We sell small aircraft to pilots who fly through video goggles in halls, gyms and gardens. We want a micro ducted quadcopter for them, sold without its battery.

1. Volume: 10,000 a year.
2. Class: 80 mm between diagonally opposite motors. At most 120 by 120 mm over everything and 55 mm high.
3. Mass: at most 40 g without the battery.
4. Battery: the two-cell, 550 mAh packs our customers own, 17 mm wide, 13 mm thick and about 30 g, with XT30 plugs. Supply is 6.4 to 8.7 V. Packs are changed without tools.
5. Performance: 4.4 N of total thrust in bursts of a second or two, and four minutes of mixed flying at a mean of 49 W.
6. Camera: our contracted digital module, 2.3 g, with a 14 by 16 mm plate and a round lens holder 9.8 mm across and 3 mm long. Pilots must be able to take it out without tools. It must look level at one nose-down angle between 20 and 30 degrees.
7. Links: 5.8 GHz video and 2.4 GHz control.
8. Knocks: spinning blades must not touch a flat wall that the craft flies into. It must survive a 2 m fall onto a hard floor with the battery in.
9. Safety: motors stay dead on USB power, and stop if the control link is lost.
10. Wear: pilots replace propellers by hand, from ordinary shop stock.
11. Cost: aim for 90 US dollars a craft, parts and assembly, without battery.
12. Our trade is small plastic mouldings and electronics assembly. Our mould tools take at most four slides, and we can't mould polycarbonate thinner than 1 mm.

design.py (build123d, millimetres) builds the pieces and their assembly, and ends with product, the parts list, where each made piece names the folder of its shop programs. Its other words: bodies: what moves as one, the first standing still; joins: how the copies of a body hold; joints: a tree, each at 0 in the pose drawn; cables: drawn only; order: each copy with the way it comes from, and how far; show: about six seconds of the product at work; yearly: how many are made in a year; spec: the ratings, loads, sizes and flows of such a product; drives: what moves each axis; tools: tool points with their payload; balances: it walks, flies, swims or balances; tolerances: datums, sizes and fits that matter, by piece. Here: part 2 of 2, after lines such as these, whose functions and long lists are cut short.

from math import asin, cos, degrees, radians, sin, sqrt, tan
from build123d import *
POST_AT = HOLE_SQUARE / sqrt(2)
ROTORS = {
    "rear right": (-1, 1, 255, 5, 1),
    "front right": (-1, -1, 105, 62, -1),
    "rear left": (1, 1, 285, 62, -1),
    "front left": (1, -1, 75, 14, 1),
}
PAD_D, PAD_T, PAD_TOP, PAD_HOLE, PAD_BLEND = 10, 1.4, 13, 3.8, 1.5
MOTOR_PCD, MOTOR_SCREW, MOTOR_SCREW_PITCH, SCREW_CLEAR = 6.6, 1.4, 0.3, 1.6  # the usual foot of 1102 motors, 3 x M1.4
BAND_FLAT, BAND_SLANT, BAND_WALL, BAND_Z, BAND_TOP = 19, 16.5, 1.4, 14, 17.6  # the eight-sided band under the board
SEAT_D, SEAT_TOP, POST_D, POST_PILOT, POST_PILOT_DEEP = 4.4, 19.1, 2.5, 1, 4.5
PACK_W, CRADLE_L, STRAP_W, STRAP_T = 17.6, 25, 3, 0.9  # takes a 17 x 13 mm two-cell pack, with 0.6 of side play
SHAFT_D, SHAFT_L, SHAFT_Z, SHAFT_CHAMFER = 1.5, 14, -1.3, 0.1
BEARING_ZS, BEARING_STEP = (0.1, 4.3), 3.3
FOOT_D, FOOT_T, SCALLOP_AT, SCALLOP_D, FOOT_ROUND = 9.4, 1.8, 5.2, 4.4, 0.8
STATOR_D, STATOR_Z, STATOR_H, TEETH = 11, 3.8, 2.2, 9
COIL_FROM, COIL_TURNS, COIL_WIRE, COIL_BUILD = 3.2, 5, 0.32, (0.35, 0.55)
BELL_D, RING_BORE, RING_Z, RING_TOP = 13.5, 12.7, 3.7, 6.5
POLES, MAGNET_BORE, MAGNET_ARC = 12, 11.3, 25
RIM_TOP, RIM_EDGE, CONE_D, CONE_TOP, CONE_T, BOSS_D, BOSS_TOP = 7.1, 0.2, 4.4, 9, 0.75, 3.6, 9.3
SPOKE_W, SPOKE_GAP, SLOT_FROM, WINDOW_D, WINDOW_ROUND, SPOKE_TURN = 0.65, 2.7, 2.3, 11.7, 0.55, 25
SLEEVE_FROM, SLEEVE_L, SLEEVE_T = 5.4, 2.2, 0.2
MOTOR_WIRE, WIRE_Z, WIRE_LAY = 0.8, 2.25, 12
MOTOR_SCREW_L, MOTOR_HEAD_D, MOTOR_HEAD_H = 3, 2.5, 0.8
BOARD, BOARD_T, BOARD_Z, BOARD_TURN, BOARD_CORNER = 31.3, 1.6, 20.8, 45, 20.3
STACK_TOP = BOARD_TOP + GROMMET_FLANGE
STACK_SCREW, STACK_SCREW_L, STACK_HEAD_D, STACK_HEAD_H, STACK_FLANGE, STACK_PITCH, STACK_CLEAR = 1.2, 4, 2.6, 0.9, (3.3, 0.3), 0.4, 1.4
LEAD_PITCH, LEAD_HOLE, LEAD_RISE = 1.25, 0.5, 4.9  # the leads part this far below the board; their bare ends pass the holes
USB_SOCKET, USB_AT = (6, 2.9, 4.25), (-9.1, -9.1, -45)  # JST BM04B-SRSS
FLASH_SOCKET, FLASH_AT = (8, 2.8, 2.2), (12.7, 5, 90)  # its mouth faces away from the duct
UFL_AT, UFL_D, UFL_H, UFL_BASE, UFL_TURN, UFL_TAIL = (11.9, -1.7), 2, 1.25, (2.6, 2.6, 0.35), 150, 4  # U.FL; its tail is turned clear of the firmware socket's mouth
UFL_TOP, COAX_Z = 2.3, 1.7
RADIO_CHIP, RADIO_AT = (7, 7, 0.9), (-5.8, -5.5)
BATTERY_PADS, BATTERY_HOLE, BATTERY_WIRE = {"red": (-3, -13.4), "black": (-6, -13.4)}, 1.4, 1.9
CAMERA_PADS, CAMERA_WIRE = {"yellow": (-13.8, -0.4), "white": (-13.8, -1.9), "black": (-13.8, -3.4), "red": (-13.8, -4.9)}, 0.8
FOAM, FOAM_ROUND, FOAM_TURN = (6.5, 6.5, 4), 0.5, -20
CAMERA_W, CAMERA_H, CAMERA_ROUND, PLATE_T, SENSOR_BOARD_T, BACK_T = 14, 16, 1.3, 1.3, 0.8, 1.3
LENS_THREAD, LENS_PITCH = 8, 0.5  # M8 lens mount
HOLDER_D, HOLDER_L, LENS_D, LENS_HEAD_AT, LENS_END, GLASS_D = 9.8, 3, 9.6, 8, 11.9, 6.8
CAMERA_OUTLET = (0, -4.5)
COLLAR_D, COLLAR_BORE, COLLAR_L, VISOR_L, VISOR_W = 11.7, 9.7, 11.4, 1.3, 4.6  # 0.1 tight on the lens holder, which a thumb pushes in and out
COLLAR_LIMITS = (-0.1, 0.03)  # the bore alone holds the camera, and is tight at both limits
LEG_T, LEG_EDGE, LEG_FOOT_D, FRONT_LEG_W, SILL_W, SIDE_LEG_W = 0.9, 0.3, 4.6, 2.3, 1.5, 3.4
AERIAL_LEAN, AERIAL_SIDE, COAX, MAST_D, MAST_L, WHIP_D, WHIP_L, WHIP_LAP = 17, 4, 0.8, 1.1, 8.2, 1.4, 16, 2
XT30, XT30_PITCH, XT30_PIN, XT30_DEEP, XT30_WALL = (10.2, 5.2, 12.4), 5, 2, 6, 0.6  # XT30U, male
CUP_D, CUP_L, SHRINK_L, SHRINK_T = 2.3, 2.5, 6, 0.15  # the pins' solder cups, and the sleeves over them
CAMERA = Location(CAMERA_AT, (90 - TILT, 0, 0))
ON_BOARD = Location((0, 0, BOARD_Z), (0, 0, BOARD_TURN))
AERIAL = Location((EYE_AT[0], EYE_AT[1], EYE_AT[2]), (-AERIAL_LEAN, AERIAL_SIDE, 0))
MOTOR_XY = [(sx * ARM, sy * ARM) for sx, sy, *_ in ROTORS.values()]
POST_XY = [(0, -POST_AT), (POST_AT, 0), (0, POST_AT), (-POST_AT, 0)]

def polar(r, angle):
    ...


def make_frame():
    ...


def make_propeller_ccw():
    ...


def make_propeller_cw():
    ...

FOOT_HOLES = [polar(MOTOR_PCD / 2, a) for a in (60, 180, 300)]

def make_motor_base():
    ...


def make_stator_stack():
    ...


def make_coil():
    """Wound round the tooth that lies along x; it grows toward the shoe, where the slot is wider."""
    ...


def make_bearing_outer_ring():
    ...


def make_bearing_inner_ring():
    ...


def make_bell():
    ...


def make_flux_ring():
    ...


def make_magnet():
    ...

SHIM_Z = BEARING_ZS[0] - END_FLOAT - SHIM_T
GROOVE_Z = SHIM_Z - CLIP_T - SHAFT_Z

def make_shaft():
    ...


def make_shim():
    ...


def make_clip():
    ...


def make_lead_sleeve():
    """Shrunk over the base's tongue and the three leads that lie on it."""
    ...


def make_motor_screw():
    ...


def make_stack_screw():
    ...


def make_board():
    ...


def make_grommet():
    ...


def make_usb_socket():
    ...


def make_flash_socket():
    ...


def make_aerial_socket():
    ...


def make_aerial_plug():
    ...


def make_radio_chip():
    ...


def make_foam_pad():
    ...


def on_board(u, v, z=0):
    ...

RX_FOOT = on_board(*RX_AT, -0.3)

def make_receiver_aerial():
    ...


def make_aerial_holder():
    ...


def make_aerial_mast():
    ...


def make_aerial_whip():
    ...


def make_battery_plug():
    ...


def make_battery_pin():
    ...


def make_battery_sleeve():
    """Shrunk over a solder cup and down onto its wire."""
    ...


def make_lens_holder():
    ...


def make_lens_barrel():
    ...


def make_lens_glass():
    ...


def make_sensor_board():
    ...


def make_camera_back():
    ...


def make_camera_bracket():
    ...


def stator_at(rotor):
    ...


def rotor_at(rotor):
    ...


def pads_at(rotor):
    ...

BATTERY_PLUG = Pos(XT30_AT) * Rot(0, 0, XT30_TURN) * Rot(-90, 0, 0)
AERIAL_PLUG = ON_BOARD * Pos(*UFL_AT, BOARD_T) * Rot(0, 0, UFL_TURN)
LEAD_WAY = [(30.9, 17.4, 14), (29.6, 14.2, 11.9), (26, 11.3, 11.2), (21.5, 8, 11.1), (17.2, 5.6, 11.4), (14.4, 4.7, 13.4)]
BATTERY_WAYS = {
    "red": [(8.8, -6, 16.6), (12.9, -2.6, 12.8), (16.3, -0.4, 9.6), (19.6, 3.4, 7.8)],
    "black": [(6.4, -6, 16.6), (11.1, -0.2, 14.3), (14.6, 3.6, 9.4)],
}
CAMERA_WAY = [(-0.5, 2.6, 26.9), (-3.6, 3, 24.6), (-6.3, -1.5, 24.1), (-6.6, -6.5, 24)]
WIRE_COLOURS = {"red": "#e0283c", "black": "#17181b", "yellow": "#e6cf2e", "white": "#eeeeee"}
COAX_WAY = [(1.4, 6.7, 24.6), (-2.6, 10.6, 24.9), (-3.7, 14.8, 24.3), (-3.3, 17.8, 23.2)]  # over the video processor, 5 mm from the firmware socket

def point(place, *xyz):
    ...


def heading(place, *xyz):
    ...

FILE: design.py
def wire(d, finish, points, first, last):
    """A wire through the points, which leaves along first and arrives along last."""
    points = [Vector(p) for p in points]
    ways = [Vector(first), *((c - b).normalized() + (b - a).normalized() for a, b, c in zip(points, points[1:], points[2:])), Vector(last)]
    return {"d": d, "finish": finish, "through": [["frame", [round(v, 2) for v in p], [round(v, 3) for v in w.normalized()]] for p, w in zip(points, ways)]}


def motor_leads(rotor):
    """Three phases: from the coils, through the sleeve, twisted, and up to the board."""
    sx, sy, *_ = ROTORS[rotor]
    motor, pads = stator_at(rotor), pads_at(rotor)
    out, up = heading(motor, 1, 0, 0), Vector(0, 0, 1)
    line = Spline(point(motor, SLEEVE_FROM + SLEEVE_L, 0, WIRE_Z), *[(sx * x, sy * y, z) for x, y, z in LEAD_WAY], point(pads, 0, 0, LEAD_RISE), tangents=(out, up))
    steps, across, twisted = round(line.length / (WIRE_LAY / 6)), heading(motor, 0, 1, 0), [[], [], []]
    for i in range(1, steps - 1):
        along = line % (i / steps)
        across = (across - along * across.dot(along)).normalized()
        for k in range(3):
            a, b = polar(MOTOR_WIRE * 0.6, 120 * (k - 1) + 360 * (i - 1.5) * line.length / steps / WIRE_LAY)
            if i > 1:
                twisted[k].append(line @ (i / steps) + along.cross(across) * a + across * b)
    order = sorted(range(3), key=lambda k: twisted[k][-1].dot(heading(pads, 1, 0, 0)))
    leads = []
    for k in range(3):
        y, hole = (k - 1) * MOTOR_WIRE, (order.index(k) - 1) * LEAD_PITCH
        start = [point(motor, COIL_FROM + 0.3, y, STATOR_Z - COIL_BUILD[0] - MOTOR_WIRE / 2), point(motor, SLEEVE_FROM, y, WIRE_Z), point(motor, SLEEVE_FROM + SLEEVE_L, y, WIRE_Z)]
        leads.append(wire(MOTOR_WIRE, "black rubber", [*start, *twisted[k], *[point(pads, hole, 0, z) for z in (LEAD_RISE, LEAD_RISE - 1.1, 0)]], out - up * 0.6, up))
    return leads


def battery_lead(colour, side):
    pad, in_sleeve = on_board(*BATTERY_PADS[colour], -BATTERY_WIRE / 2), [point(BATTERY_PLUG, side * XT30_PITCH / 2, 0, z) for z in (-SHRINK_L - 1, -SHRINK_L, 0)]
    return wire(BATTERY_WIRE, f"{WIRE_COLOURS[colour]} plastic", [pad, *BATTERY_WAYS[colour], *in_sleeve], (0.1, 1, -0.9), heading(BATTERY_PLUG, 0, 0, 1))


def camera_wire(colour, k):
    shift = (k - 1.5) * (CAMERA_WIRE + 0.1)
    start = point(CAMERA, CAMERA_OUTLET[0] + shift, CAMERA_OUTLET[1], -PLATE_T - SENSOR_BOARD_T)
    fan = [(1, 0.4, 0), (0.3, 1, 0.2), (0.7, 0, 0.4), (0.8, -0.6, 0.1)]
    way = [Vector(p) + Vector(f) * shift * s for p, f, s in zip(CAMERA_WAY, fan, (1, 1, -1, 1))]
    return wire(CAMERA_WIRE, f"{WIRE_COLOURS[colour]} plastic", [start, *way, on_board(*CAMERA_PADS[colour], BOARD_T + CAMERA_WIRE / 2)], heading(CAMERA, 0, 0, -1), (-0.6, -0.7, -0.35))


if __name__ == "__main__":
    base, stack, coil, sleeve = make_motor_base(), make_stator_stack(), make_coil(), make_lead_sleeve()
    outer_ring, inner_ring = make_bearing_outer_ring(), make_bearing_inner_ring()
    bell, flux_ring, magnet, shaft, shim, clip = make_bell(), make_flux_ring(), make_magnet(), make_shaft(), make_shim(), make_clip()
    ccw, cw, motor_screw, stack_screw = make_propeller_ccw(), make_propeller_cw(), make_motor_screw(), make_stack_screw()
    grommet, battery_pin = make_grommet(), make_battery_pin()
    assembly = Compound(children=[
        Location() * make_frame(),  # Frame-1
        *[stator_at(r) * base for r in ROTORS],  # Motor base
        *[stator_at(r) * Pos(0, 0, STATOR_Z) * stack for r in ROTORS],  # Stator stack
        *[stator_at(r) * Location((0, 0, STATOR_Z + STATOR_H / 2), (0, 0, k * 360 / TEETH)) * coil for r in ROTORS for k in range(TEETH)],  # Coil
        *[stator_at(r) * sleeve for r in ROTORS],  # Lead sleeve
        *[stator_at(r) * Pos(0, 0, z) * outer_ring for r in ROTORS for z in BEARING_ZS],  # Bearing outer ring
        *[rotor_at(r) * Pos(0, 0, z) * inner_ring for r in ROTORS for z in BEARING_ZS],  # Bearing inner ring
        *[rotor_at(r) * Rot(0, 0, SPOKE_TURN) * bell for r in ROTORS],  # Bell
        *[rotor_at(r) * Pos(0, 0, RING_Z) * flux_ring for r in ROTORS],  # Flux ring
        *[rotor_at(r) * Location((0, 0, STATOR_Z), (0, 0, SPOKE_TURN + k * 360 / POLES)) * magnet for r in ROTORS for k in range(POLES)],  # Magnet
        *[rotor_at(r) * Pos(0, 0, SHAFT_Z) * shaft for r in ROTORS],  # Shaft
        *[rotor_at(r) * Pos(0, 0, SHIM_Z) * shim for r in ROTORS],  # Shim
        *[rotor_at(r) * Pos(0, 0, SHAFT_Z + GROOVE_Z) * clip for r in ROTORS],  # Clip
        *[rotor_at(r) * Pos(0, 0, BOSS_TOP) * ccw for r in ROTORS if ROTORS[r][4] > 0],  # Propeller CCW
        *[rotor_at(r) * Pos(0, 0, BOSS_TOP) * cw for r in ROTORS if ROTORS[r][4] < 0],  # Propeller CW
        *[stator_at(r) * Location((x, y, -PAD_T), (180, 0, 0)) * motor_screw for r in ROTORS for x, y in FOOT_HOLES],  # Motor screw
        ON_BOARD * make_board(),  # Board-1
        *[Pos(x, y, SEAT_TOP) * grommet for x, y in POST_XY],  # Grommet
        ON_BOARD * Pos(*USB_AT[:2]) * Rot(0, 0, USB_AT[2]) * Rot(180, 0, 0) * make_usb_socket(),  # USB socket-1
        ON_BOARD * Pos(*FLASH_AT[:2], BOARD_T) * Rot(0, 0, FLASH_AT[2]) * make_flash_socket(),  # Firmware socket-1
        ON_BOARD * Pos(*UFL_AT, BOARD_T) * make_aerial_socket(),  # Aerial socket-1
        ON_BOARD * Pos(*RADIO_AT, BOARD_T) * make_radio_chip(),  # Video radio chip-1
        Location(on_board(*RADIO_AT, BOARD_T + RADIO_CHIP[2]), (0, 0, FOAM_TURN)) * make_foam_pad(),  # Foam pad-1
        Pos(RX_FOOT) * make_receiver_aerial(),  # Receiver aerial-1
        AERIAL_PLUG * make_aerial_plug(),  # Aerial plug-1
        Pos(0, POST_AT, STACK_TOP) * make_aerial_holder(),  # Aerial holder-1
        AERIAL * make_aerial_mast(),  # Aerial mast-1
        AERIAL * Pos(0, 0, MAST_L - WHIP_LAP) * make_aerial_whip(),  # Aerial whip-1
        Location() * make_camera_bracket(),  # Camera bracket-1
        CAMERA * make_lens_holder(),  # Lens holder-1
        CAMERA * make_lens_barrel(),  # Lens barrel-1
        CAMERA * Pos(0, 0, LENS_END - 1.4) * make_lens_glass(),  # Lens glass-1
        CAMERA * make_sensor_board(),  # Sensor board-1
        CAMERA * make_camera_back(),  # Camera back-1
        *[Location((x, y, STACK_TOP + LEG_T), (0, 0, 20)) * stack_screw for x, y in POST_XY],  # Stack screw
        BATTERY_PLUG * make_battery_plug(),  # Battery plug-1
        *[BATTERY_PLUG * Pos(side * XT30_PITCH / 2, 0) * battery_pin for side in (1, -1)],  # Battery pin
        BATTERY_PLUG * Pos(XT30_PITCH / 2, 0) * make_battery_sleeve(),  # Red sleeve-1
        BATTERY_PLUG * Pos(-XT30_PITCH / 2, 0) * make_battery_sleeve(),  # Black sleeve-1
    ])


def copies(name, rotor, each=1):
    """The copies of a piece that belong to one rotor's motor."""
    first = list(ROTORS).index(rotor) * each
    return [f"{name}-{first + k + 1}" for k in range(each)]


def one(name, rotor):
    return copies(name, rotor)[0]


def propeller_of(rotor):
    hand = ROTORS[rotor][4]
    return f"Propeller {'CCW' if hand > 0 else 'CW'}-{[r for r in ROTORS if ROTORS[r][4] == hand].index(rotor) + 1}"


def every(name, count):
    return [f"{name}-{k + 1}" for k in range(count)]


def put(names, way, travel):
    return {"put": names if isinstance(names, list) else [names], "from": list(way), "travel": travel}


# The parts of one motor: copies, material, finish, and grams of each; with its leads a motor weighs 2.8 g
STATOR_PARTS = {
    "Motor base": (1, "aluminium 7075-T6", "black anodised", 0.36),
    "Stator stack": (1, "electrical steel M270-35A", "dark grey paint", 0.62),
    "Coil": (TEETH, "copper", "copper", 0.045),
    "Lead sleeve": (1, "rubber", "black rubber", 0.005),
    "Bearing outer ring": (2, "bearing steel 100Cr6", "steel", 0.09),
}
ROTOR_PARTS = {
    "Bell": (1, "aluminium 7075-T6", "black anodised", 0.2),
    "Flux ring": (1, "mild steel S235", "blackened steel", 0.36),
    "Magnet": (POLES, "neodymium", "nickel", 0.03),
    "Shaft": (1, "stainless steel 420", "stainless steel", 0.19),
    "Bearing inner ring": (2, "bearing steel 100Cr6", "steel", 0.03),
    "Shim": (1, "brass C260", "brass", 0.006),
    "Clip": (1, "spring steel", "blackened steel", 0.01),
}
MOTOR_PARTS = STATOR_PARTS | ROTOR_PARTS
FOOT_THREADS = [{"male": False, "d": MOTOR_SCREW, "pitch": MOTOR_SCREW_PITCH, "from": [x, y, 0], "to": [x, y, FOOT_T]} for x, y in FOOT_HOLES]


def of_motor(parts, rotor):
    return [copy for name, (each, *_) in parts.items() for copy in copies(name, rotor, each)]


UP, DOWN = (0, 0, 1), (0, 0, -1)
MOTOR_UNIT = "brushless outrunner motor 1102, 13,500 rpm/V, 9N12P, 2S, 7.7 A peak: epoxy-coated stator of 0.2 sheets, N52H magnets, balanced bell, ball bearings, 1.5 shaft"
CAMERA_UNIT = "HD FPV camera 14 x 16, 720p60, 5 V 0.6 W, M8 lens"
AERIAL_UNIT = "5.8 GHz whip aerial on 0.81 coaxial cable"
XT30_UNIT = "XT30U male plug, 15 A, 30 A peak"
BATTERY_SLEEVES = ["Red sleeve-1", "Black sleeve-1"]
TORQUE_PER_AMP = 0.00071  # N m at 13,500 rpm a volt
RATED_AMPS, PEAK_AMPS = 4, 7.7
LOADED_RPM, THRUST = 60000, 1.1  # speed and thrust (N) of a propeller at the peak current


def spin(turns, seconds, **more):
    """Each rotor, in its own sense, to so many turns."""
    return {"move": {f"{r} rotor": ROTORS[r][4] * 360 * n for r, n in zip(ROTORS, turns)}, "seconds": seconds, **more}


product = {
    "name": "80 mm ducted FPV quadcopter",
    "yearly": 10000,
    "balances": True,
    "pieces": {
        "Frame": {"folder": "frame", "material": "PP", "finish": "#6c645c plastic"},
        "Camera bracket": {"folder": "camera_bracket", "material": "PP", "finish": "#3f424a plastic"},
        "Aerial holder": {"folder": "aerial_holder", "material": "TPU", "finish": "black plastic"},
        "Board": {"folder": "board", "material": "FR4", "finish": "black plastic"},
        "Receiver aerial": {"folder": "receiver_aerial", "material": "copper", "finish": "copper"},  # enamelled but for its soldered end
        "Foam pad": {"folder": "foam_pad", "material": "foam", "finish": "black foam"},
        **{name: {"bought": MOTOR_UNIT, "material": material, "finish": finish, "grams": grams, **({"threads": FOOT_THREADS} if name == "Motor base" else {})}
           for name, (_, material, finish, grams) in MOTOR_PARTS.items()},
        **{f"Propeller {hand}": {"bought": f"three-blade propeller 45 mm, {hand}, 5 mm hub, push-on for a 1.5 shaft", "material": "PC", "finish": "#9c9da2 plastic", "grams": 0.33}
           for hand in ("CCW", "CW")},
        "Motor screw": {"bought": "pan head screw M1.4 x 3, cross recess, nickel plated, with locking patch", "material": "steel", "finish": "nickel", "grams": 0.05,
                        "threads": [{"male": True, "d": MOTOR_SCREW, "pitch": MOTOR_SCREW_PITCH, "from": [0, 0, 0], "to": [0, 0, -MOTOR_SCREW_L]}]},
        "Stack screw": {"bought": "self-tapping screw for plastics 1.2 x 4, washer head, cross recess, nickel plated", "material": "steel", "finish": "nickel", "grams": 0.09,
                        "threads": [{"male": True, "d": STACK_SCREW, "pitch": -STACK_PITCH, "from": [0, 0, 0], "to": [0, 0, -STACK_SCREW_L]}]},
        "Grommet": {"bought": "damping grommet for flight controllers, 4.6 x 5.4, 1.6 mm board", "material": "rubber", "finish": "black rubber", "grams": 0.05},
        "USB socket": {"bought": "JST SH header, 4 ways, upright", "material": "PA6", "finish": "#e3cfae plastic", "grams": 0.09},
        "Firmware socket": {"bought": "1.0 mm low header, 6 ways, side entry", "material": "PA6", "finish": "#ecdcc0 plastic", "grams": 0.08},
        "Aerial socket": {"bought": "U.FL board socket", "material": "brass C260", "finish": "gold", "grams": 0.02},
        "Aerial plug": {"bought": "U.FL cable plug", "material": "phosphor bronze", "finish": "gold", "grams": 0.05},
        "Aerial mast": {"bought": AERIAL_UNIT, "material": "PVC", "finish": "black plastic", "grams": 0.03},
        "Aerial whip": {"bought": AERIAL_UNIT, "material": "PVC", "finish": "#e4e4e6 plastic", "grams": 0.03},
        "Video radio chip": {"bought": "5.8 GHz video transmitter chip, QFN 7 x 7, 3.3 V 0.8 W", "material": "epoxy", "finish": "black plastic", "grams": 0.13},
        "Lens holder": {"bought": CAMERA_UNIT, "material": "PC", "finish": "#1d2026 plastic", "grams": 0.4,
                        "threads": [{"male": False, "d": LENS_THREAD, "pitch": LENS_PITCH, "from": [0, 0, 0], "to": [0, 0, HOLDER_L]}]},
        "Lens barrel": {"bought": CAMERA_UNIT, "material": "PC", "finish": "#26292f plastic", "grams": 0.9,
                        "threads": [{"male": True, "d": LENS_THREAD, "pitch": LENS_PITCH, "from": [0, 0, 0.5], "to": [0, 0, HOLDER_L + 1]}]},
        "Lens glass": {"bought": CAMERA_UNIT, "material": "glass", "finish": "#15121a plastic", "grams": 0.1},
        "Sensor board": {"bought": CAMERA_UNIT, "material": "FR4", "finish": "#8a8a55 plastic", "grams": 0.6},
        "Camera back": {"bought": CAMERA_UNIT, "material": "PC", "finish": "black plastic", "grams": 0.3},
        "Battery plug": {"bought": XT30_UNIT, "material": "PA6", "finish": "#ffc21a plastic", "grams": 0.42},
        "Battery pin": {"bought": XT30_UNIT, "material": "brass C360", "finish": "gold", "grams": 0.3},
        "Red sleeve": {"bought": "heat-shrink tube 3.2, 2:1, red", "material": "rubber", "finish": "#f04a5e rubber", "grams": 0.01},
        "Black sleeve": {"bought": "heat-shrink tube 3.2, 2:1, black", "material": "rubber", "finish": "black rubber", "grams": 0.01},
    },
    "tolerances": {"Camera bracket": {"features": [{"at": list(point(CAMERA, 0, COLLAR_BORE / 2, HOLDER_L / 2)), "size": list(COLLAR_LIMITS)}]}},
    "bodies": {
        "frame": ["Frame-1"],
        **{f"{r} rotor": [*of_motor(ROTOR_PARTS, r), propeller_of(r)] for r in ROTORS},
    },
    "joins": [
        *[[propeller_of(r), one("Shaft", r), "press"] for r in ROTORS],
        *[[f"{name}-1", "Board-1", "solder"] for name in ("USB socket", "Firmware socket", "Aerial socket", "Video radio chip", "Receiver aerial")],
        ["Foam pad-1", "Video radio chip-1", "glue"],
        ["Aerial plug-1", "Aerial socket-1", "press"],  # its sprung skirt snaps over the socket's bead
        ["Aerial mast-1", "Aerial holder-1", "press"],
        ["Lens holder-1", "Camera bracket-1", "press"],
        ["Lens glass-1", "Lens barrel-1", "glue"],
        ["Camera back-1", "Sensor board-1", "glue"],
        ["Sensor board-1", "Lens holder-1", "glue"],
        *[[sleeve, pin, "crimp"] for sleeve, pin in zip(BATTERY_SLEEVES, every("Battery pin", 2))],  # shrunk on by heat
    ],
    "joints": [{"name": f"{r} rotor", "type": "hinge", "on": "frame", "moves": f"{r} rotor", "at": [x, y, PAD_TOP], "axis": [0, 0, 1]} for r, (x, y) in zip(ROTORS, MOTOR_XY)],
    "drives": [{"joint": f"{r} rotor", "by": [one("Motor base", r), one("Bell", r)], "rated": RATED_AMPS * TORQUE_PER_AMP, "peak": PEAK_AMPS * TORQUE_PER_AMP,
                "speed": LOADED_RPM * 6, "brake": False} for r in ROTORS],
    "tools": [{"on": "Frame-1", "at": [0, 0, (STRAP_T + BAND_Z) / 2], "payload_kg": 0.03}],  # the pack in its cradle
    # Supply rails
    #   VBAT 6.4 to 8.7 V, 7 A mean: from the two-cell pack, by the XT30 plug and the red and black leads, through the board's shunt, to the bridges and their gate drivers
    #     Full throttle, capped at 30 A, draws the pack (0.05 ohm) down to 6.7 V for a second or two; the shunt (2 W) then takes 0.45 W, and reads to 66 A
    #   5 V, 1.2 A of 3 A, from VBAT: camera, video amplifier, and the three rails below
    #   3.3 V, 0.4 A of 2 A: video chips and the four motor controllers; 1.2 V, 0.5 A of 1 A: the cores of video processor and decoder
    #   3.3 V logic, 0.2 A of 1 A, by diodes from 5 V or USB: processor, gyro and receiver. USB feeds nothing else
    # Each motor: its own controller, gate driver and six transistors on the board, by three twisted leads soldered to the board. Position comes from back-EMF; braking is electric.
    # Camera: red 5 V, black ground, yellow video, white control. Video aerial: coaxial cable from the U.FL socket. Receiver: the copper wire.
    # The drivers cap each motor at 7.7 A and the pack at the XT30's peak of 30 A.
    # The motors' wires carry under 2 A in hover; their peak is above the rating for that second or two, in the propellers' wash.
    # There is no fuse: the XT30 plug is keyed, and the processor reads the pack's voltage and current and warns the pilot.
    # Stop: the radio's arming switch, or loss of its link, turns the drivers off; pulling the plug isolates them, on USB too.
    "cables": [
        *[lead for r in ROTORS for lead in motor_leads(r)],
        battery_lead("red", 1), battery_lead("black", -1),
        *[camera_wire(colour, k) for k, colour in enumerate(CAMERA_PADS)],
        wire(COAX, "black plastic", [point(AERIAL_PLUG, UFL_TAIL, 0, COAX_Z), *COAX_WAY, AERIAL.position], heading(AERIAL_PLUG, 1, 0, 0), heading(AERIAL, 0, 0, 1)),
    ],
    "order": [
        {"put": ["Frame-1"]},
        *[step for r in ROTORS for step in (put(of_motor(MOTOR_PARTS, r), UP, 16), put(copies("Motor screw", r, 3), DOWN, 6))],
        {"group": "board", "steps": [
            {"put": ["Board-1"]},
            put(["Video radio chip-1", "Firmware socket-1", "Aerial socket-1"], UP, 5),
            put("USB socket-1", DOWN, 6),
            put("Receiver aerial-1", UP, 5),
            *[put(name, (x / POST_AT, y / POST_AT, 0), 7) for name, (x, y) in zip(every("Grommet", 4), POST_XY)],
            put("Foam pad-1", UP, 5)]},
        put("@board", UP, 15),
        {"group": "battery lead", "steps": [{"put": ["Battery plug-1", *every("Battery pin", 2)]}, put(BATTERY_SLEEVES, heading(BATTERY_PLUG, 0, 0, -1), 4)]},
        put("@battery lead", DOWN, 10),  # its leads are soldered to the board beforehand and led out over the cradle's rail
        {"group": "aerial", "steps": [{"put": ["Aerial holder-1"]}, put(["Aerial mast-1", "Aerial whip-1"], heading(AERIAL, 0, 0, -1), 25)]},
        put("@aerial", UP, 6),
        put("Aerial plug-1", UP, 5),
        {"group": "camera", "steps": [
            {"put": ["Camera bracket-1"]},
            put(["Lens holder-1", "Lens barrel-1", "Lens glass-1", "Sensor board-1", "Camera back-1"], heading(CAMERA, 0, 0, -1), 16)]},
        put("@camera", UP, 15),
        put(every("Stack screw", 4), UP, 6),
        put([propeller_of(r) for r in ROTORS], UP, 8),
    ],
    "show": [spin((1, 1, 1, 1), 1.2), spin((5, 5, 5, 5), 1.4, steady=True), spin((10, 8, 10, 8), 1.2, steady=True),
             spin((15, 11, 13, 13), 1.2, steady=True), spin((17, 15, 17, 15), 1.2, steady=True)],
    "spec": {"grams": 33.8, "size": [107, 107, None], "volts": 7.4, "watts": 49,
             "loads": [{"on": one("Shaft", r), "newtons": THRUST, "way": list(UP)} for r in ROTORS]},
}
